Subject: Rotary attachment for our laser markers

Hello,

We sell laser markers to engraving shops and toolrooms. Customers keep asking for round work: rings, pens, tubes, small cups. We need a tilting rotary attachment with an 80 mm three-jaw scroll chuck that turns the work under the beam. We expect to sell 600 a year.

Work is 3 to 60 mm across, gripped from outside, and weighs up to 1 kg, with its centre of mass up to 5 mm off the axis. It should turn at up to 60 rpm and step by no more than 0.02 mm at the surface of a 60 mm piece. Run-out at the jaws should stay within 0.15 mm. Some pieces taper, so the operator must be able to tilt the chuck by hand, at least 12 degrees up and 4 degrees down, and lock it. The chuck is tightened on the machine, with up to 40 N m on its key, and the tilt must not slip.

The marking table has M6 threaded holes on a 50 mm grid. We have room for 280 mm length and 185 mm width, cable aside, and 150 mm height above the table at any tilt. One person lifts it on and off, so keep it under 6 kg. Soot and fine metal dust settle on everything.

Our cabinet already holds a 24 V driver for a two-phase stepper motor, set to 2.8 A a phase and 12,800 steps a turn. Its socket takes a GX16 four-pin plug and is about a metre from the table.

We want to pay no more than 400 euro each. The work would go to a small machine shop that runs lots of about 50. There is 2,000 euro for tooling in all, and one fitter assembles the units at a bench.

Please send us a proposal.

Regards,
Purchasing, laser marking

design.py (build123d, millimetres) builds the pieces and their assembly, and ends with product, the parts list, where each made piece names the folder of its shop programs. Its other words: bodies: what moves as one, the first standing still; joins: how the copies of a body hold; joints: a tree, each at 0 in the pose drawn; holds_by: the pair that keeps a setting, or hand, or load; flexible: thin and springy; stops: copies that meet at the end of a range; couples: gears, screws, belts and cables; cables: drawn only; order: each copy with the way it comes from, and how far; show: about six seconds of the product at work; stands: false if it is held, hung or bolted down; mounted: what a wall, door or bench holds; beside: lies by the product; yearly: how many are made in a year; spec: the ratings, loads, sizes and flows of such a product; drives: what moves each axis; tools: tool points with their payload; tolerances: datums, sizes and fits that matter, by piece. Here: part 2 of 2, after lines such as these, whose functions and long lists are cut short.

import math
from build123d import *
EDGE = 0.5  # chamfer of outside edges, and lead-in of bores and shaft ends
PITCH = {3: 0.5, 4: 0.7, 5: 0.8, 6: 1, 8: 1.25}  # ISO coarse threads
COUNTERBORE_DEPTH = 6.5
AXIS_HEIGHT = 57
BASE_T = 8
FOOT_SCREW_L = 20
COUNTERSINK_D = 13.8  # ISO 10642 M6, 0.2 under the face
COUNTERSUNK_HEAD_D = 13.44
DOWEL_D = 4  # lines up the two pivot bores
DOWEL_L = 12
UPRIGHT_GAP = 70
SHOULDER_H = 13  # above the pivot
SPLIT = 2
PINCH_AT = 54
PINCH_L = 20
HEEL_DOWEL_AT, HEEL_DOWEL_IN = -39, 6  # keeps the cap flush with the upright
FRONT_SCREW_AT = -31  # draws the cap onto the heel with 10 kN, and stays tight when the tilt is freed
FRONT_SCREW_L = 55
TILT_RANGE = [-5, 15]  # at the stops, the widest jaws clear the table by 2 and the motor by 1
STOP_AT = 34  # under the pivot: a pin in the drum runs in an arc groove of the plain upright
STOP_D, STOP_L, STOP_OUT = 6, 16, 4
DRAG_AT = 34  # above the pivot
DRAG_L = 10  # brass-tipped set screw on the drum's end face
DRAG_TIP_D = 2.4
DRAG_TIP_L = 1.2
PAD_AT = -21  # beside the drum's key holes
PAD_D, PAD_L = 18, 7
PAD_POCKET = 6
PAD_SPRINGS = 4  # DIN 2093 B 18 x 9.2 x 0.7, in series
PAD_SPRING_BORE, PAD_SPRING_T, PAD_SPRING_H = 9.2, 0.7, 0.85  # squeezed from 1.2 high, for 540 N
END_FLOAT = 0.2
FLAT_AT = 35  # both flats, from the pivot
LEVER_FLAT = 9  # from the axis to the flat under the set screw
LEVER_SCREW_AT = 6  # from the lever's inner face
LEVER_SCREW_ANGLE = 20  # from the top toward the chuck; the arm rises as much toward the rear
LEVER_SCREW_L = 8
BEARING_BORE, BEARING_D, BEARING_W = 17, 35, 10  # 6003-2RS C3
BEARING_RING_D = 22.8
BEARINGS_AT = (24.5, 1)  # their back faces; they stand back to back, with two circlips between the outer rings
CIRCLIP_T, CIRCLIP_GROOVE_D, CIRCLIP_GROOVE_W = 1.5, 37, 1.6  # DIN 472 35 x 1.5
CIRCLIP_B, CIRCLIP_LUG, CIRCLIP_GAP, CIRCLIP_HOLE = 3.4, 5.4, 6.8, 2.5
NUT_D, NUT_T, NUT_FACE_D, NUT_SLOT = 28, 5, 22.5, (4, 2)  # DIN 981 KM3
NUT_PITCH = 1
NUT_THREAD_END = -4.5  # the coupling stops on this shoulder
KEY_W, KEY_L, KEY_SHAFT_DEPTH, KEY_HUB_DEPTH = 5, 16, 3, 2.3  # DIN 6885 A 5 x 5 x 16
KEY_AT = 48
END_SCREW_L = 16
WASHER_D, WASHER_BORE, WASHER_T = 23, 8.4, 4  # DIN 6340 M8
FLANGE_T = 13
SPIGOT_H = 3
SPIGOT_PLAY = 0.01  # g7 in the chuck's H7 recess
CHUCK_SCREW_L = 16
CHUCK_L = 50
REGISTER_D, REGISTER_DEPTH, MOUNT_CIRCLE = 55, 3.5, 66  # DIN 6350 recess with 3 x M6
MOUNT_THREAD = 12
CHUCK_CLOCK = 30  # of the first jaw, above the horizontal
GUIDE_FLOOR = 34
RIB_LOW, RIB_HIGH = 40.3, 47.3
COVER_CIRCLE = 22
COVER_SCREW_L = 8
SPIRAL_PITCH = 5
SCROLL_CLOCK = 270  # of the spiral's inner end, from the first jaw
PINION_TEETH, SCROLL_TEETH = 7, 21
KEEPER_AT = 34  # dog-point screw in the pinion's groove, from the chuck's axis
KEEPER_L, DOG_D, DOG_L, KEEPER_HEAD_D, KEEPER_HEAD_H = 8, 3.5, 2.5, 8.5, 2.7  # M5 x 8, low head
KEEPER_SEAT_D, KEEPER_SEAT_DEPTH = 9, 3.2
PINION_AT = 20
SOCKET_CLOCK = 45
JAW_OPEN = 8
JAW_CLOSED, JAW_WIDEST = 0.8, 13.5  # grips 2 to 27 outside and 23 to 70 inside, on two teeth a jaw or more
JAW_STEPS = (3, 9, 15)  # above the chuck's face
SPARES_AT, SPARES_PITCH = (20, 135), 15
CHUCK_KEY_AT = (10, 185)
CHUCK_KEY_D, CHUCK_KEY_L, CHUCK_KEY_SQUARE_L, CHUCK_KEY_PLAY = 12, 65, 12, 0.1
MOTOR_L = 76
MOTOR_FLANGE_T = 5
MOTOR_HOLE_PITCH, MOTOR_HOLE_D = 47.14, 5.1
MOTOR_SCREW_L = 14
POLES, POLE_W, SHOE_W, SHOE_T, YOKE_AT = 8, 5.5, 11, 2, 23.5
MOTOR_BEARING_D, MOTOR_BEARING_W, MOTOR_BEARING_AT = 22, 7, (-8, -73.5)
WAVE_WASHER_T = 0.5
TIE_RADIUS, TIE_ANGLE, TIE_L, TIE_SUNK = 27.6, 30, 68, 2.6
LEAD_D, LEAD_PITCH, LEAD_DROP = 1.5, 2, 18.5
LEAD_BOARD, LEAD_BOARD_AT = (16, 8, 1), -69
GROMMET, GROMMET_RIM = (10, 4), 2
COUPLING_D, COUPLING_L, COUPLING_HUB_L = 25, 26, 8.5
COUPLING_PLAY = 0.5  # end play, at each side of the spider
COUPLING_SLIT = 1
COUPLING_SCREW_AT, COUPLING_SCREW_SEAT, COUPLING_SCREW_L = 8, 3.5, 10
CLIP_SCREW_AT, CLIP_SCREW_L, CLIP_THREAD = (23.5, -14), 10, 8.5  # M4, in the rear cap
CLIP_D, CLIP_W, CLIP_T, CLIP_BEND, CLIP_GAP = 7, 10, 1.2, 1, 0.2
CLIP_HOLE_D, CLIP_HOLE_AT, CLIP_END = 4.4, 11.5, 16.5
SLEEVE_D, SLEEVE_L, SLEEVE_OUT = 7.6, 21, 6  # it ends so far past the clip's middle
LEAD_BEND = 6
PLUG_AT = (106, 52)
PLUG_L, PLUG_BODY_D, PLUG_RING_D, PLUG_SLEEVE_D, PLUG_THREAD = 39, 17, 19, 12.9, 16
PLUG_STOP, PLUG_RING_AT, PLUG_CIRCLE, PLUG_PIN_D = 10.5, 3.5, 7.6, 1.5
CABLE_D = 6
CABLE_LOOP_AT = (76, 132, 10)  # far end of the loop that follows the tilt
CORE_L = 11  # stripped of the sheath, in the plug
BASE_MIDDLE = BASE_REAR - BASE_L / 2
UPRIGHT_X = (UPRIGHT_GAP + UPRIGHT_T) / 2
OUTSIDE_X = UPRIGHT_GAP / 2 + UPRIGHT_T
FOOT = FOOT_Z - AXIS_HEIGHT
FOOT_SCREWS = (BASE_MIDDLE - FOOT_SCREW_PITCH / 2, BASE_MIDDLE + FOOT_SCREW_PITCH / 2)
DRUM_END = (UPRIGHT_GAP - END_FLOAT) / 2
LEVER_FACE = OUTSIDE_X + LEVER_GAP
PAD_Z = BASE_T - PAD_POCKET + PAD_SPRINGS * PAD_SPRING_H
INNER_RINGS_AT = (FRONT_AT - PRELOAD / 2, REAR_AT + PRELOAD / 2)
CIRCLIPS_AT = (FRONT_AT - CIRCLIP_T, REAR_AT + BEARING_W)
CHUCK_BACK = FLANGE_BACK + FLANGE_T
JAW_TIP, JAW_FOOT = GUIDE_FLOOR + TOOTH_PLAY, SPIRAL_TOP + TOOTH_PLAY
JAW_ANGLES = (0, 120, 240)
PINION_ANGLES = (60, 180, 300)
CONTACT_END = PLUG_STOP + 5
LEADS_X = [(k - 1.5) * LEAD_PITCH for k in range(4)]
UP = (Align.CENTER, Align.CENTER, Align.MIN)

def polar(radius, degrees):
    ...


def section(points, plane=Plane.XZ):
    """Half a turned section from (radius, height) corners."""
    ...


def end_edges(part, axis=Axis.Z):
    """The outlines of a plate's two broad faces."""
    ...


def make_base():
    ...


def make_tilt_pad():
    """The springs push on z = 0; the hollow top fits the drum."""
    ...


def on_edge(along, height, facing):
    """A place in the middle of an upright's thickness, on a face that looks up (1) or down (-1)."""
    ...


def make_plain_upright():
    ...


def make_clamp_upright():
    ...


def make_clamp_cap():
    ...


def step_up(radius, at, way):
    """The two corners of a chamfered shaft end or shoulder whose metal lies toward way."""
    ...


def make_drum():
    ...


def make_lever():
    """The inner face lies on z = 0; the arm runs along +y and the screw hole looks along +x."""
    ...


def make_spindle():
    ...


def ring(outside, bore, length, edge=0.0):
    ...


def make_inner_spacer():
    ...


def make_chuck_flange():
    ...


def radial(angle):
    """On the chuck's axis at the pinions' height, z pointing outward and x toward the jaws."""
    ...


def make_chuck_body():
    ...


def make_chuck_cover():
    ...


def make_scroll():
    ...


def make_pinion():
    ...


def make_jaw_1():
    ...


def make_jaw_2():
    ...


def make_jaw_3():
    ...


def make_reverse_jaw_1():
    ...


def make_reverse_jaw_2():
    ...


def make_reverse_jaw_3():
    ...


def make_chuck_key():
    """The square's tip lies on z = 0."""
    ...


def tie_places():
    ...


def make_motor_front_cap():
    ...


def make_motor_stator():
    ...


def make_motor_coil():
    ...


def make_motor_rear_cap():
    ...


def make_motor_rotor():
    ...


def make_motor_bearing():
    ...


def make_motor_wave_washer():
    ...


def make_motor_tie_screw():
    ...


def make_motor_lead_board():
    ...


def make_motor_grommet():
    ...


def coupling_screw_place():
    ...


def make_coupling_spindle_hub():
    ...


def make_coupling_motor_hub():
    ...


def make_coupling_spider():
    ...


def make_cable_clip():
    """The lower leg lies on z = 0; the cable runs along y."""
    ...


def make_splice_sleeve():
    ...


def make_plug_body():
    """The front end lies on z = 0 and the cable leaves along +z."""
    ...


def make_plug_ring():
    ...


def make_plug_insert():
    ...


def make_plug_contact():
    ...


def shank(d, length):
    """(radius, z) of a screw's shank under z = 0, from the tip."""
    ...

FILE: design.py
def socket_screw(profile, key, depth):
    top = max(z for _, z in profile)
    with BuildPart() as screw:
        revolve(section([*profile, (0, top)]), Axis.Z)
        with BuildSketch(Plane.XY.offset(top)):
            RegularPolygon(key / 2, 6, major_radius=False)
        extrude(amount=-depth, mode=Mode.SUBTRACT)
    return screw.part


def cap_screw(d, length):
    """ISO 4762."""
    head, key = {3: (5.5, 2.5), 4: (7, 3), 6: (10, 5), 8: (13, 6)}[d]
    return socket_screw([*shank(d, length), (d / 2, 0), (head / 2, 0), (head / 2, 0.9 * d), (0.45 * head, d)], key, 0.55 * d)


def button_screw(d, length):
    """ISO 7380."""
    return socket_screw([*shank(d, length), (d / 2, 0), (0.95 * d, 0), (0.95 * d, 0.08 * d), (0.85 * d, 0.25 * d), (0.43 * d, 0.55 * d)], {3: 2, 4: 2.5}[d], 0.36 * d)


def make_foot_screw():
    return socket_screw([*shank(6, FOOT_SCREW_L), (3, 3 - COUNTERSUNK_HEAD_D / 2), (COUNTERSUNK_HEAD_D / 2, 0)], 4, 2.6)


def make_pinch_screw():
    return cap_screw(6, PINCH_L)


def make_cap_front_screw():
    return cap_screw(6, FRONT_SCREW_L)


def make_motor_screw():
    return cap_screw(4, MOTOR_SCREW_L)


def make_chuck_screw():
    return cap_screw(6, CHUCK_SCREW_L)


def make_end_screw():
    return cap_screw(8, END_SCREW_L)


def make_coupling_screw():
    return cap_screw(3, COUPLING_SCREW_L)


def make_cover_screw():
    return button_screw(3, COVER_SCREW_L)


def make_clip_screw():
    return button_screw(4, CLIP_SCREW_L)


def make_lever_screw():
    return socket_screw([*shank(6, LEVER_SCREW_L), (3, 0)], 3, 3.5)


def make_drag_screw():
    return socket_screw([(0, -DRAG_L), (DRAG_TIP_D / 2, -DRAG_L), (DRAG_TIP_D / 2, DRAG_TIP_L - DRAG_L), *shank(5, DRAG_L - DRAG_TIP_L)[1:], (2.5, 0)], 2.5, 3)


def make_pinion_screw():
    return socket_screw([(0, -KEEPER_L), (DOG_D / 2, -KEEPER_L), (DOG_D / 2, DOG_L - KEEPER_L), (2.5, DOG_L + EDGE - KEEPER_L), (2.5, 0),
                         (KEEPER_HEAD_D / 2, 0), *step_up(KEEPER_HEAD_D / 2, KEEPER_HEAD_H, -1)], 3, 2.3)


def pin(d, length):
    """ISO 2338."""
    with BuildPart() as rod:
        Cylinder(d / 2, length, align=UP)
        chamfer(rod.edges().filter_by(GeomType.CIRCLE), 0.1 * d)
    return rod.part


def make_dowel():
    return pin(DOWEL_D, DOWEL_L)


def make_stop_pin():
    return pin(STOP_D, STOP_L)


def make_bearing_inner_ring():
    with BuildPart() as inner:
        add(ring(BEARING_RING_D, BEARING_BORE, BEARING_W))
    return inner.part


def make_bearing_outer_ring():
    return ring(BEARING_D, BEARING_RING_D + 0.2, BEARING_W, 0.3)


def make_locknut():
    with BuildPart() as nut:
        revolve(section([(BEARING_BORE / 2, 0), (NUT_FACE_D / 2, 0), (NUT_D / 2, 1.2), *step_up(NUT_D / 2, NUT_T, -1), (BEARING_BORE / 2, NUT_T)]), Axis.Z)
        with PolarLocations(NUT_D / 2, 4):
            Box(2 * NUT_SLOT[1], NUT_SLOT[0], NUT_T, align=UP, mode=Mode.SUBTRACT)
    return nut.part


def make_circlip():
    outer = CIRCLIP_GROOVE_D / 2
    reach, across = outer - CIRCLIP_LUG + CIRCLIP_HOLE, CIRCLIP_GAP / 2 + CIRCLIP_HOLE
    turn = math.asin(across / reach)
    with BuildPart() as clip:
        with BuildSketch() as flat:
            Circle(outer + CIRCLIP_B)
            with Locations((0, -0.2 * CIRCLIP_B)):
                Circle(outer - 0.8 * CIRCLIP_B, mode=Mode.SUBTRACT)
            with Locations(Rot(0, 0, math.degrees(turn)) * Pos(-CIRCLIP_GAP / 4, -outer)):
                Rectangle(2 * CIRCLIP_HOLE + CIRCLIP_GAP / 2, 2 * CIRCLIP_LUG)
            mirror(about=Plane.YZ)
            Circle(outer, mode=Mode.INTERSECT)
            Rectangle(CIRCLIP_GAP, 2 * outer, align=(Align.CENTER, Align.MAX), mode=Mode.SUBTRACT)
            fillet(flat.vertices(), 0.2 * CIRCLIP_B)
            with Locations(*[(side * across, -reach * math.cos(turn)) for side in (-1, 1)]):
                Circle(CIRCLIP_HOLE / 2, mode=Mode.SUBTRACT)
        extrude(amount=CIRCLIP_T)
    return clip.part


def make_pad_spring():
    """A disc spring as squeezed, its outer edge on z = 0 and its inner edge up."""
    outer, inner = PAD_D / 2, PAD_SPRING_BORE / 2
    with BuildPart() as spring:
        revolve(section([(outer, 0), (outer, PAD_SPRING_T), (inner, PAD_SPRING_H), (inner, PAD_SPRING_H - PAD_SPRING_T)]), Axis.Z)
    return spring.part


def make_key():
    with BuildPart() as key:
        with BuildSketch():
            SlotOverall(KEY_L, KEY_W)
        extrude(amount=KEY_W)
        chamfer(end_edges(key), 0.3)
    return key.part


def make_end_washer():
    return ring(WASHER_D, WASHER_BORE, WASHER_T)


# Places
PIVOT = Pos(0, 0, AXIS_HEIGHT)
NEAR, FAR = (PIVOT * Location(Plane.YZ.offset(x)) for x in (-OUTSIDE_X, UPRIGHT_GAP / 2))
LEVER = PIVOT * Rot(LEVER_SCREW_ANGLE, 0, 0) * Location((-LEVER_FACE, 0, 0), (0, -90, 0))
LINE = PIVOT * Rot(90, 0, 0)  # z along the spindle, toward the chuck
MOTOR = LINE * Pos(0, 0, -FLAT_AT)
SPINDLE = LINE * Rot(0, 0, CHUCK_CLOCK)
CHUCK = SPINDLE * Pos(0, 0, CHUCK_BACK)
FLIP = Rot(180, 0, 0)
SPINDLE_HUB = LINE * Pos(0, 0, NUT_THREAD_END) * FLIP  # both clamp screws look down, at the key holes
MOTOR_HUB = LINE * Pos(0, 0, NUT_THREAD_END - COUPLING_L) * Rot(0, 0, 180)
CLIP = MOTOR * Location(Plane((CLIP_SCREW_AT[0], CLIP_SCREW_AT[1] + CLIP_HOLE_AT, -MOTOR_L), x_dir=(0, -1, 0), z_dir=(0, 0, -1)))
SLEEVE = CLIP * Location((0, SLEEVE_L - SLEEVE_OUT, CLIP_D / 2 + CLIP_T), (90, 0, 0))  # z along the cable, from the splice
PLUG = Location((*PLUG_AT, PLUG_RING_D / 2), (-90, 0, 0))


def point(place, *at):
    return [round(v, 4) for v in (place * Pos(*at)).position]


def direction(place, *along):
    return [round(b - a, 6) for a, b in zip(place.position, (place * Pos(*along)).position)]


def around(radius, angles):
    return [Rot(0, 0, angle) * Pos(radius, 0, 0) for angle in angles]


if __name__ == "__main__":
    pinion, foot_screw, dowel, motor_screw = make_pinion(), make_foot_screw(), make_dowel(), make_motor_screw()
    inner_ring, outer_ring, coil, motor_bearing = make_bearing_inner_ring(), make_bearing_outer_ring(), make_motor_coil(), make_motor_bearing()
    tie_screw, coupling_screw, contact = make_motor_tie_screw(), make_coupling_screw(), make_plug_contact()
    chuck_screw, cover_screw, pinion_screw = make_chuck_screw(), make_cover_screw(), make_pinion_screw()
    circlip, pad_spring = make_circlip(), make_pad_spring()
    jaw_places = [CHUCK * place for place in around(JAW_OPEN, JAW_ANGLES)]
    spare_places = [Location((SPARES_AT[0] + k * SPARES_PITCH, SPARES_AT[1], -JAW_TIP), (0, 0, 90)) for k in range(3)]
    assembly = Compound(children=[
        Location() * make_base(),  # Base-1
        NEAR * make_clamp_upright(),  # Clamp upright-1
        NEAR * make_clamp_cap(),  # Clamp cap-1
        FAR * make_plain_upright(),  # Plain upright-1
        *[Pos(PAD_AT, 0, BASE_T - PAD_POCKET + k * PAD_SPRING_H) * turn * pad_spring for k in range(1, PAD_SPRINGS, 2) for turn in (FLIP, Location())],  # Pad spring
        Pos(PAD_AT, 0, PAD_Z) * make_tilt_pad(),  # Tilt pad-1
        *[Pos(x, BASE_MIDDLE, EDGE) * dowel for x in (-UPRIGHT_X, UPRIGHT_X)],  # Dowel
        *[Pos(x, y, (COUNTERSINK_D - COUNTERSUNK_HEAD_D) / 2) * FLIP * foot_screw for x in (-UPRIGHT_X, UPRIGHT_X) for y in FOOT_SCREWS],  # Foot screw
        NEAR * on_edge(HEEL_DOWEL_AT, SPLIT / 2 - HEEL_DOWEL_IN, 1) * dowel,  # Dowel-3
        NEAR * on_edge(PINCH_AT, SHOULDER_H - COUNTERBORE_DEPTH, 1) * make_pinch_screw(),  # Pinch screw-1
        NEAR * on_edge(FRONT_SCREW_AT, FOOT + COUNTERBORE_DEPTH, -1) * make_cap_front_screw(),  # Cap front screw-1
        FAR * Pos(0, DRAG_AT, DRAG_L - END_FLOAT / 2) * make_drag_screw(),  # Drag screw-1
        PIVOT * make_drum(),  # Drum-1
        PIVOT * Location((DRUM_END + STOP_OUT, 0, -STOP_AT), (0, -90, 0)) * make_stop_pin(),  # Stop pin-1
        LEVER * make_lever(),  # Lever-1
        LEVER * Location((LEVER_FLAT + LEVER_SCREW_L, 0, LEVER_SCREW_AT), (0, 90, 0)) * make_lever_screw(),  # Lever screw-1
        *[LINE * Pos(0, 0, z) * outer_ring for z in BEARINGS_AT],  # Bearing outer ring
        *[LINE * Pos(0, 0, z) * inner_ring for z in INNER_RINGS_AT],  # Bearing inner ring
        LINE * Pos(0, 0, INNER_RINGS_AT[1] + BEARING_W) * make_inner_spacer(),  # Inner spacer-1
        *[LINE * Pos(0, 0, z) * circlip for z in CIRCLIPS_AT],  # Circlip
        SPINDLE * make_spindle(),  # Spindle-1
        SPINDLE * Pos(0, 0, INNER_RINGS_AT[1]) * FLIP * make_locknut(),  # Locknut-1
        SPINDLE * Location((BEARING_BORE / 2 - KEY_SHAFT_DEPTH, 0, KEY_AT), (0, 90, 0)) * make_key(),  # Key-1
        SPINDLE_HUB * make_coupling_spindle_hub(),  # Coupling spindle hub-1
        SPINDLE_HUB * Pos(0, 0, COUPLING_HUB_L + COUPLING_PLAY) * make_coupling_spider(),  # Coupling spider-1
        MOTOR_HUB * make_coupling_motor_hub(),  # Coupling motor hub-1
        *[hub * coupling_screw_place() * coupling_screw for hub in (SPINDLE_HUB, MOTOR_HUB)],  # Coupling screw
        MOTOR * make_motor_front_cap(),  # Motor front cap-1
        MOTOR * make_motor_stator(),  # Motor stator-1
        MOTOR * make_motor_rear_cap(),  # Motor rear cap-1
        MOTOR * make_motor_rotor(),  # Motor rotor-1
        *[MOTOR * place * coil for place in PolarLocations(0, POLES)],  # Motor coil
        *[MOTOR * Pos(0, 0, z) * motor_bearing for z in MOTOR_BEARING_AT],  # Motor bearing
        MOTOR * Pos(0, 0, MOTOR_BEARING_AT[1] - WAVE_WASHER_T) * make_motor_wave_washer(),  # Motor wave washer-1
        *[MOTOR * place * Pos(0, 0, TIE_SUNK - MOTOR_L) * FLIP * tie_screw for place in tie_places()],  # Motor tie screw
        MOTOR * make_motor_lead_board(),  # Motor lead board-1
        MOTOR * make_motor_grommet(),  # Motor grommet-1
        *[MOTOR * place * Pos(0, 0, -MOTOR_FLANGE_T) * FLIP * motor_screw for place in GridLocations(MOTOR_HOLE_PITCH, MOTOR_HOLE_PITCH, 2, 2)],  # Motor screw
        SLEEVE * make_splice_sleeve(),  # Splice sleeve-1
        CLIP * make_cable_clip(),  # Cable clip-1
        CLIP * Pos(CLIP_HOLE_AT, 0, 2 * CLIP_T + CLIP_GAP) * make_clip_screw(),  # Clip screw-1
        CHUCK * make_chuck_flange(),  # Chuck flange-1
        CHUCK * Pos(0, 0, -WASHER_T) * make_end_washer(),  # End washer-1
        CHUCK * make_end_screw(),  # End screw-1
        *[CHUCK * place * Pos(0, 0, COUNTERBORE_DEPTH - FLANGE_T) * FLIP * chuck_screw for place in around(MOUNT_CIRCLE / 2, JAW_ANGLES)],  # Chuck screw
        CHUCK * make_chuck_body(),  # Chuck body-1
        CHUCK * make_chuck_cover(),  # Chuck cover-1
        *[CHUCK * place * Pos(0, 0, REGISTER_DEPTH) * FLIP * cover_screw for place in around(COVER_CIRCLE / 2, JAW_ANGLES)],  # Cover screw
        CHUCK * Rot(0, 0, SCROLL_CLOCK) * make_scroll(),  # Scroll-1
        *[CHUCK * radial(angle) * Rot(0, 0, SOCKET_CLOCK) * pinion for angle in PINION_ANGLES],  # Pinion
        *[CHUCK * place * Pos(0, 0, KEEPER_SEAT_DEPTH) * FLIP * pinion_screw for place in around(KEEPER_AT, PINION_ANGLES)],  # Pinion screw
        jaw_places[0] * make_jaw_1(),  # Jaw 1-1
        jaw_places[1] * make_jaw_2(),  # Jaw 2-1
        jaw_places[2] * make_jaw_3(),  # Jaw 3-1
        spare_places[0] * make_reverse_jaw_1(),  # Reverse jaw 1-1
        spare_places[1] * make_reverse_jaw_2(),  # Reverse jaw 2-1
        spare_places[2] * make_reverse_jaw_3(),  # Reverse jaw 3-1
        Pos(*CHUCK_KEY_AT, CHUCK_KEY_D / 2) * Location(Plane.YZ) * make_chuck_key(),  # Chuck key-1
        PLUG * make_plug_body(),  # Plug body-1
        PLUG * make_plug_ring(),  # Plug ring-1
        PLUG * make_plug_insert(),  # Plug insert-1
        *[PLUG * place * contact for place in PolarLocations(PLUG_CIRCLE / 2, 4, start_angle=45)],  # Plug contact
    ])


def copies(name, count):
    return [f"{name}-{k + 1}" for k in range(count)]


def made(name, material, finish):
    return {name: {"folder": name.lower().replace(" ", "_"), "material": material, "finish": finish}}


def unit(bought, parts, threads=None):
    return {name: {"bought": bought, "material": material, "finish": finish, "grams": grams, **({"threads": threads[name]} if name in (threads or {}) else {})}
            for name, material, finish, grams in parts}


def tapped(size, start, end):
    return {"male": False, "d": size, "pitch": PITCH[size], "from": list(start), "to": list(end)}


def put(names, way, travel):
    return {"put": [names] if isinstance(names, str) else names, "from": way, "travel": travel}


COUPLING = "backlash-free jaw coupling 25 x 26 with clamp hubs, bores 8 and 10, 5 N m"
HUB_THREAD = tapped(3, *[point(coupling_screw_place(), 0, 0, -depth) for depth in (COUPLING_SCREW_SEAT + COUPLING_SLIT / 2, COUPLING_D / 2)])
MOUNT_THREADS = [tapped(6, *[(*polar(MOUNT_CIRCLE / 2, angle), z) for z in (0, MOUNT_THREAD)]) for angle in JAW_ANGLES]
CAP_THREAD = tapped(4, *[(*CLIP_SCREW_AT, depth - MOTOR_L) for depth in (0, CLIP_THREAD)])
ALUMINIUM, CASE_STEEL = "aluminium 6061-T6", "case-hardening steel 16MnCr5"
CENTRE = [0, 0, AXIS_HEIGHT]
FRONT, BACK, ABOVE, BELOW, LEFT, RIGHT = [0, -1, 0], [0, 1, 0], [0, 0, 1], [0, 0, -1], [-1, 0, 0], [1, 0, 0]
JAW_WAYS, PINION_WAYS = ([direction(CHUCK, *polar(1, angle), 0) for angle in angles] for angles in (JAW_ANGLES, PINION_ANGLES))
KEY_TORQUE = 40  # N m, the most that the chuck takes
GEAR_RATIO = PINION_TEETH / SCROLL_TEETH
JAW_RANGE = [JAW_CLOSED - JAW_OPEN, JAW_WIDEST - JAW_OPEN]  # no stop at the wide end: wound further, the jaws come out, and the reverse jaws go in as 1, 2, 3
KEY_RANGE = [travel * 360 / SPIRAL_PITCH / GEAR_RATIO for travel in JAW_RANGE]
MOTOR_CASE = ["Motor front cap-1", "Motor stator-1", "Motor rear cap-1", *copies("Motor coil", POLES), *copies("Motor bearing", 2),
              "Motor wave washer-1", *copies("Motor tie screw", 4), "Motor lead board-1", "Motor grommet-1"]
PLUG_PARTS = ["Plug body-1", "Plug ring-1", "Plug insert-1", *copies("Plug contact", 4)]
CHUCK_PARTS = ["Chuck body-1", "Chuck cover-1", *copies("Cover screw", 3), "Scroll-1", *copies("Pinion", 3), *copies("Pinion screw", 3), *[f"Jaw {k}-1" for k in (1, 2, 3)]]
SPARES = [*[f"Reverse jaw {k}-1" for k in (1, 2, 3)], "Chuck key-1"]
STRAIN_RELIEF = ["Splice sleeve-1", "Cable clip-1", "Clip screw-1"]
CORES = [f"{colour} plastic" for colour in ("red", "blue", "black", "green")]

product = {
    "name": "Tilting rotary chuck attachment for a laser marker, 80 mm",
    "yearly": 600,
    "pieces": {
        **made("Base", ALUMINIUM, "aluminium"),
        **made("Clamp upright", ALUMINIUM, "aluminium"),
        **made("Clamp cap", ALUMINIUM, "aluminium"),
        **made("Plain upright", ALUMINIUM, "aluminium"),
        **made("Drum", ALUMINIUM, "aluminium"),
        **made("Lever", ALUMINIUM, "aluminium"),
        **made("Tilt pad", "brass", "brass"),
        **made("Chuck flange", ALUMINIUM, "aluminium"),
        **made("Spindle", "steel C45", "ground steel"),
        **made("Inner spacer", "steel C45", "steel"),
        **unit("three-jaw scroll chuck K11-80, DIN 6350 back, 40 N m on the key, 10 kN grip, run-out 0.08", [
            ("Chuck body", "cast iron", "steel", 1025), ("Chuck cover", "cast iron", "blackened steel", 100), ("Cover screw", "steel", "blackened steel", 0.6),
            ("Scroll", CASE_STEEL, "steel", 85), ("Pinion", CASE_STEEL, "blackened steel", 44), ("Pinion screw", "steel", "blackened steel", 2),
            *[(f"Jaw {k}", CASE_STEEL, "steel", 49) for k in (1, 2, 3)]], {"Chuck body": MOUNT_THREADS}),
        **{f"Reverse jaw {k}": {"bought": f"reverse jaw no. {k}, supplied with the K11-80", "material": CASE_STEEL, "finish": "steel", "grams": 50} for k in (1, 2, 3)},
        "Chuck key": {"bought": "T-handle chuck key, 8 square, supplied with the K11-80", "material": "steel", "finish": "blackened steel", "grams": 68},
        **unit("NEMA 23 hybrid stepper motor, 57 x 76, shaft 8, 2.3 N m, 2.8 A, 1.8 V, 1.8 degrees, M4 hole in the rear cap", [
            ("Motor front cap", "die-cast aluminium", "aluminium", 55), ("Motor stator", "laminated steel", "#2b2c2e paint", 500),
            ("Motor rear cap", "die-cast aluminium", "aluminium", 50), ("Motor rotor", "steel", "ground steel", 330),
            ("Motor coil", "copper", "copper", 10), ("Motor bearing", "bearing steel", "steel", 12),
            ("Motor wave washer", "spring steel", "blackened steel", 0.5), ("Motor tie screw", "steel", "zinc steel", 4),
            ("Motor lead board", "FR4", "green plastic", 0.3), ("Motor grommet", "rubber", "black rubber", 0.3)], {"Motor rear cap": [CAP_THREAD]}),
        "Splice sleeve": {"bought": "glue-lined shrink sleeve 9/3 x 21", "material": "TPE", "finish": "black rubber", "grams": 0.4},
        "Cable clip": {"bought": "nylon P-clip 7 mm, 10 wide, M4, black", "material": "pa6", "finish": "black plastic", "grams": 0.7, "flexible": True},
        "Clip screw": {"bought": f"ISO7380 M4x{CLIP_SCREW_L}", "finish": "stainless steel"},
        "Coupling spindle hub": {"bought": COUPLING, "material": "aluminium", "finish": "aluminium", "grams": 11, "threads": [HUB_THREAD]},
        "Coupling motor hub": {"bought": COUPLING, "material": "aluminium", "finish": "aluminium", "grams": 12, "threads": [HUB_THREAD]},
        "Coupling spider": {"bought": COUPLING, "material": "TPU", "finish": "red plastic", "grams": 2.5},
        **unit("GX aviation plug GX16-4, 4 contacts, 6 mm cable, 200 V, 5 A", [
            ("Plug body", "zinc alloy, nickel plated", "nickel", 15), ("Plug ring", "zinc alloy, nickel plated", "nickel", 6),
            ("Plug insert", "phenolic", "black plastic", 1.5), ("Plug contact", "brass, silver plated", "brass", 0.3)]),
        "Bearing inner ring": {"bought": "BEARING 6003"},
        "Bearing outer ring": {"bought": "BEARING 6003"},
        "Locknut": {"bought": "slotted locknut DIN 981 KM3, M17 x 1", "material": "steel", "finish": "steel", "grams": 13,
                    "threads": [{"male": False, "d": BEARING_BORE, "pitch": NUT_PITCH, "from": [0, 0, 0], "to": [0, 0, NUT_T]}]},
        "Circlip": {"bought": "bore circlip DIN 472 35 x 1.5, groove 37 x 1.6", "material": "spring steel", "finish": "blackened spring steel", "grams": 3.3, "flexible": True},
        "Pad spring": {"bought": "disc spring DIN 2093 B 18 x 9.2 x 0.7", "material": "spring steel", "finish": "blackened spring steel", "grams": 1},
        "Key": {"bought": "parallel key DIN6885 A 5 x 5 x 16, steel C45", "material": "steel C45", "finish": "bright steel", "grams": 2.9},
        "End washer": {"bought": "hardened clamping washer DIN 6340 M8, 23 x 4", "material": "steel", "finish": "blackened steel", "grams": 11},
        "Dowel": {"bought": f"ISO2338 {DOWEL_D}x{DOWEL_L}"},
        "Stop pin": {"bought": f"ISO2338 {STOP_D}x{STOP_L}"},
        "Foot screw": {"bought": f"ISO10642 M6x{FOOT_SCREW_L}", "finish": "stainless steel"},
        "Pinch screw": {"bought": f"ISO4762 M6x{PINCH_L}", "finish": "stainless steel"},
        "Cap front screw": {"bought": f"ISO4762 M6x{FRONT_SCREW_L}", "finish": "blackened steel"},  # class 12.9
        "Motor screw": {"bought": f"ISO4762 M4x{MOTOR_SCREW_L}", "finish": "stainless steel"},
        "Chuck screw": {"bought": f"ISO4762 M6x{CHUCK_SCREW_L}", "finish": "stainless steel"},
        "End screw": {"bought": f"ISO4762 M8x{END_SCREW_L}", "finish": "blackened steel"},
        "Coupling screw": {"bought": f"ISO4762 M3x{COUPLING_SCREW_L}", "finish": "blackened steel"},
        "Lever screw": {"bought": f"ISO4026 M6x{LEVER_SCREW_L}", "finish": "stainless steel"},
        "Drag screw": {"bought": "soft-tipped drag screw M5 x 10", "material": "steel", "finish": "blackened steel", "grams": 1.3,
                       "threads": [{"male": True, "d": 5, "pitch": PITCH[5], "from": [0, 0, 0], "to": [0, 0, DRAG_TIP_L - DRAG_L]}]},
    },
    "bodies": {
        "frame": ["Base-1", *copies("Pad spring", PAD_SPRINGS), "Tilt pad-1"],
        "head": ["Drum-1", "Stop pin-1", "Lever-1", "Lever screw-1", *copies("Bearing outer ring", 2), *copies("Circlip", 2), *MOTOR_CASE,
                 *copies("Motor screw", 4), *STRAIN_RELIEF],
        "spindle": ["Spindle-1", *copies("Bearing inner ring", 2), "Inner spacer-1", "Locknut-1", "Key-1", "Coupling spindle hub-1", "Coupling spider-1",
                    "Coupling motor hub-1", *copies("Coupling screw", 2), "Motor rotor-1", "Chuck flange-1", "End washer-1", "End screw-1",
                    *copies("Chuck screw", 3), "Chuck body-1", "Chuck cover-1", *copies("Cover screw", 3), *copies("Pinion screw", 3)],
        "scroll": ["Scroll-1"],
        **{f"pinion {k}": [f"Pinion-{k}"] for k in (1, 2, 3)},
        **{f"jaw {k}": [f"Jaw {k}-1"] for k in (1, 2, 3)},
    },
    # Locknut, end screw, lever screw and drag screw go in with removable threadlocker, which is not listed
    "joins": [
        *[[name, "Base-1", "press"] for name in copies("Dowel", 2)],
        ["Dowel-3", "Clamp upright-1", "press"],
        ["Stop pin-1", "Drum-1", "press"],
        *[[name, "Drum-1", "press"] for name in copies("Bearing outer ring", 2)],
        ["Bearing inner ring-1", "Spindle-1", "press"],
        ["Cable clip-1", "Splice sleeve-1", "clamp"],
        ["Coupling spindle hub-1", "Spindle-1", "clamp"],
        ["Coupling motor hub-1", "Motor rotor-1", "clamp"],
    ],
    "joints": [
        {"name": "tilt", "type": "hinge", "on": "frame", "moves": "head", "at": CENTRE, "axis": LEFT, "range": TILT_RANGE, "holds_by": ["Clamp cap-1", "Drum-1"]},
        {"name": "spindle", "type": "hinge", "on": "head", "moves": "spindle", "at": CENTRE, "axis": FRONT},
        {"name": "key", "type": "hinge", "on": "spindle", "moves": "pinion 1", "at": point(CHUCK, 0, 0, PINION_AT), "axis": PINION_WAYS[0], "range": KEY_RANGE},
        {"name": "scroll", "type": "hinge", "on": "spindle", "moves": "scroll", "at": point(CHUCK, 0, 0, GUIDE_FLOOR), "axis": FRONT},
        *[{"name": f"pinion {k}", "type": "hinge", "on": "spindle", "moves": f"pinion {k}", "at": point(CHUCK, 0, 0, PINION_AT), "axis": PINION_WAYS[k - 1]} for k in (2, 3)],
        *[{"name": f"jaw {k}", "type": "slide", "on": "spindle", "moves": f"jaw {k}", "at": point(CHUCK, 0, 0, RIB_LOW), "axis": JAW_WAYS[k - 1], "range": JAW_RANGE} for k in (1, 2, 3)],
    ],
    "stops": [
        *[{"joint": "tilt", "at": end, "between": ["Stop pin-1", "Plain upright-1"]} for end in TILT_RANGE],
        {"joint": "key", "at": KEY_RANGE[0], "between": ["Jaw 1-1", "Jaw 2-1"]},
    ],
    "couples": [
        {"follows": "scroll", "drive": "key", "ratio": -GEAR_RATIO, "between": ["Scroll-1", "Pinion-1"]},
        *[{"follows": f"pinion {k}", "drive": "scroll", "ratio": -1 / GEAR_RATIO, "between": [f"Pinion-{k}", "Scroll-1"]} for k in (2, 3)],
        *[{"follows": f"jaw {k}", "drive": "scroll", "ratio": -SPIRAL_PITCH / 360, "between": [f"Jaw {k}-1", "Scroll-1"]} for k in (1, 2, 3)],
    ],
    # Direct drive: rated is half of the 2.3 N m that the motor holds, peak what it pulls at 60 rpm
    "drives": [{"joint": "spindle", "by": ["Motor stator-1", "Motor rotor-1"], "rated": 1.15, "peak": 1.8, "speed": 360, "brake": False}],
    "tools": [{"on": "Chuck body-1", "at": point(CHUCK, 0, 0, CHUCK_L + JAW_STEPS[-1]), "payload_kg": 1}],
    # Supply: 24 V, 3 A in the laser's cabinet feeds its microstepping driver, set to 2.8 A a phase and 12,800 steps a turn.
    # The laser's emergency stop cuts that supply. The attachment has no brake, encoder, sensor or fan.
    # Motor: driver, GX16-4 plug (5 A a contact), cable 4 x 0.75 mm2, leads; pin 1 red A+, 2 blue A-, 3 black B-, 4 green B+.
    # The leads lie slack between the motor's grommet and the soldered splice in the sleeve. The P-clip holds the sheath at the motor,
    # and the plug's clamp at the other end. Of the cable's 1.5 m only one loop is drawn
    "cables": [
        *[{"d": LEAD_D, "finish": finish, "through": [
            ["head", point(MOTOR, x, -LEAD_DROP, LEAD_BOARD_AT), BACK], ["head", point(MOTOR, x, -LEAD_DROP, -MOTOR_L - GROMMET_RIM), BACK],
            ["head", point(MOTOR, x, LEAD_BEND - LEAD_DROP, -MOTOR_L - GROMMET_RIM - LEAD_BEND), ABOVE],
            ["head", point(SLEEVE, x * LEAD_D / LEAD_PITCH, 0, 0), RIGHT]]} for x, finish in zip(LEADS_X, CORES)],
        {"d": CABLE_D, "finish": "black rubber", "through": [
            ["head", point(SLEEVE, 0, 0, 0), RIGHT], ["head", point(SLEEVE, 0, 0, SLEEVE_L), RIGHT],
            ["frame", list(CABLE_LOOP_AT), RIGHT], ["frame", point(PLUG, 0, 0, PLUG_L + CABLE_D), FRONT],
            ["frame", point(PLUG, 0, 0, CONTACT_END + CORE_L), FRONT]]},
        *[{"d": LEAD_D, "finish": finish, "through": [
            ["frame", point(PLUG, *polar(LEAD_D, 45 + 90 * k), CONTACT_END + CORE_L), FRONT],
            ["frame", point(PLUG, *polar(PLUG_CIRCLE / 2, 45 + 90 * k), CONTACT_END), FRONT]]} for k, finish in enumerate(CORES)],
    ],
    # The flush journal is greased; the clamped one stays dry
    "order": [
        {"group": "chuck", "steps": [
            {"put": CHUCK_PARTS},
            {"group": "flange", "steps": [{"put": ["Chuck flange-1"]}, put("End washer-1", FRONT, 15)]},
            put("@flange", BACK, 15),
            put(copies("Chuck screw", 3), BACK, 45)]},
        {"group": "spindle", "steps": [
            {"put": ["Spindle-1"]},
            put(["Bearing inner ring-1", "Bearing outer ring-1"], BACK, 50),
            put("Inner spacer-1", BACK, 40)]},
        {"group": "motor", "steps": [
            {"put": [*MOTOR_CASE, "Motor rotor-1"]},
            {"group": "cable end", "steps": [{"put": ["Splice sleeve-1"]}, put("Cable clip-1", RIGHT, 20)]},
            put("@cable end", BACK, 15),
            put("Clip screw-1", BACK, 20)]},
        {"group": "clamp", "steps": [
            {"put": ["Clamp upright-1"]},
            put("Dowel-3", ABOVE, 15),
            put("Clamp cap-1", ABOVE, 15),
            put("Pinch screw-1", ABOVE, 60)]},
        # The coupling goes on in one piece; its motor hub is clamped last, wherever the motor's shaft has come to lie
        {"group": "head", "steps": [
            {"put": ["Drum-1"]},
            put("Stop pin-1", RIGHT, 30),
            put("Circlip-1", FRONT, 25),
            put("Circlip-2", BACK, 60),
            put("@spindle", FRONT, 60),
            put(["Bearing inner ring-2", "Bearing outer ring-2"], BACK, 60),
            put("Locknut-1", BACK, 50),
            put(["Coupling spindle hub-1", "Coupling spider-1", "Coupling motor hub-1"], BACK, 45),
            put("Coupling screw-1", BELOW, 55),
            put("@motor", BACK, 35),
            put(copies("Motor screw", 4), BACK, 90),
            put("Coupling screw-2", BELOW, 55),
            put("Plain upright-1", RIGHT, 20),
            put("@clamp", LEFT, 35),
            put("Cap front screw-1", BELOW, 65)]},  # tightened while the pinch screw, just snug, seats the cap on the journal
        {"put": ["Base-1"]},
        put(copies("Dowel", 2), ABOVE, 15),
        *[put(name, ABOVE, 15) for name in copies("Pad spring", PAD_SPRINGS)],
        put("Tilt pad-1", ABOVE, 15),
        put("@head", ABOVE, 15),
        put(copies("Foot screw", 4), BELOW, 25),
        put("Drag screw-1", RIGHT, 20),
        put("Lever-1", LEFT, 40),
        put("Lever screw-1", direction(LEVER, 1, 0, 0), 25),
        put("Key-1", JAW_WAYS[0], 15),
        put("@chuck", FRONT, 35),
        put("End screw-1", FRONT, 90),
        put(PLUG_PARTS, ABOVE, 25),
        put(SPARES, ABOVE, 35),
    ],
    "show": [
        {"move": {"key": KEY_RANGE[0] * 0.8}, "seconds": 1.5},
        {"move": {"tilt": 14}, "seconds": 1},
        {"move": {"spindle": 360}, "seconds": 2.5, "steady": True},
        {"move": {"tilt": 0}, "seconds": 0.8},
        {"move": {"key": 0}, "seconds": 1.2},
    ],
    "tolerances": {"Chuck flange": {"features": [{"at": [(REGISTER_D - SPIGOT_PLAY) / 2, 0, SPIGOT_H / 2], "size": "h7"}]}},
    "mounted": ["Base-1"],
    "beside": SPARES,
    "stands": False,
    "spec": {
        "grams": 4900,
        "volts": 24,
        # The three jaws' forces close within the chuck. The key's torque bends the spindle, and all of it reaches the tilt lock when a pinion lies level
        "loads": [{"joint": joint, "newton_metres": KEY_TORQUE} for joint in ("tilt", "key")],
        "mates": [["Drum-1", "NEMA 23"], ["Chuck body-1", f"PCD {MOUNT_CIRCLE}"]],
    },
}
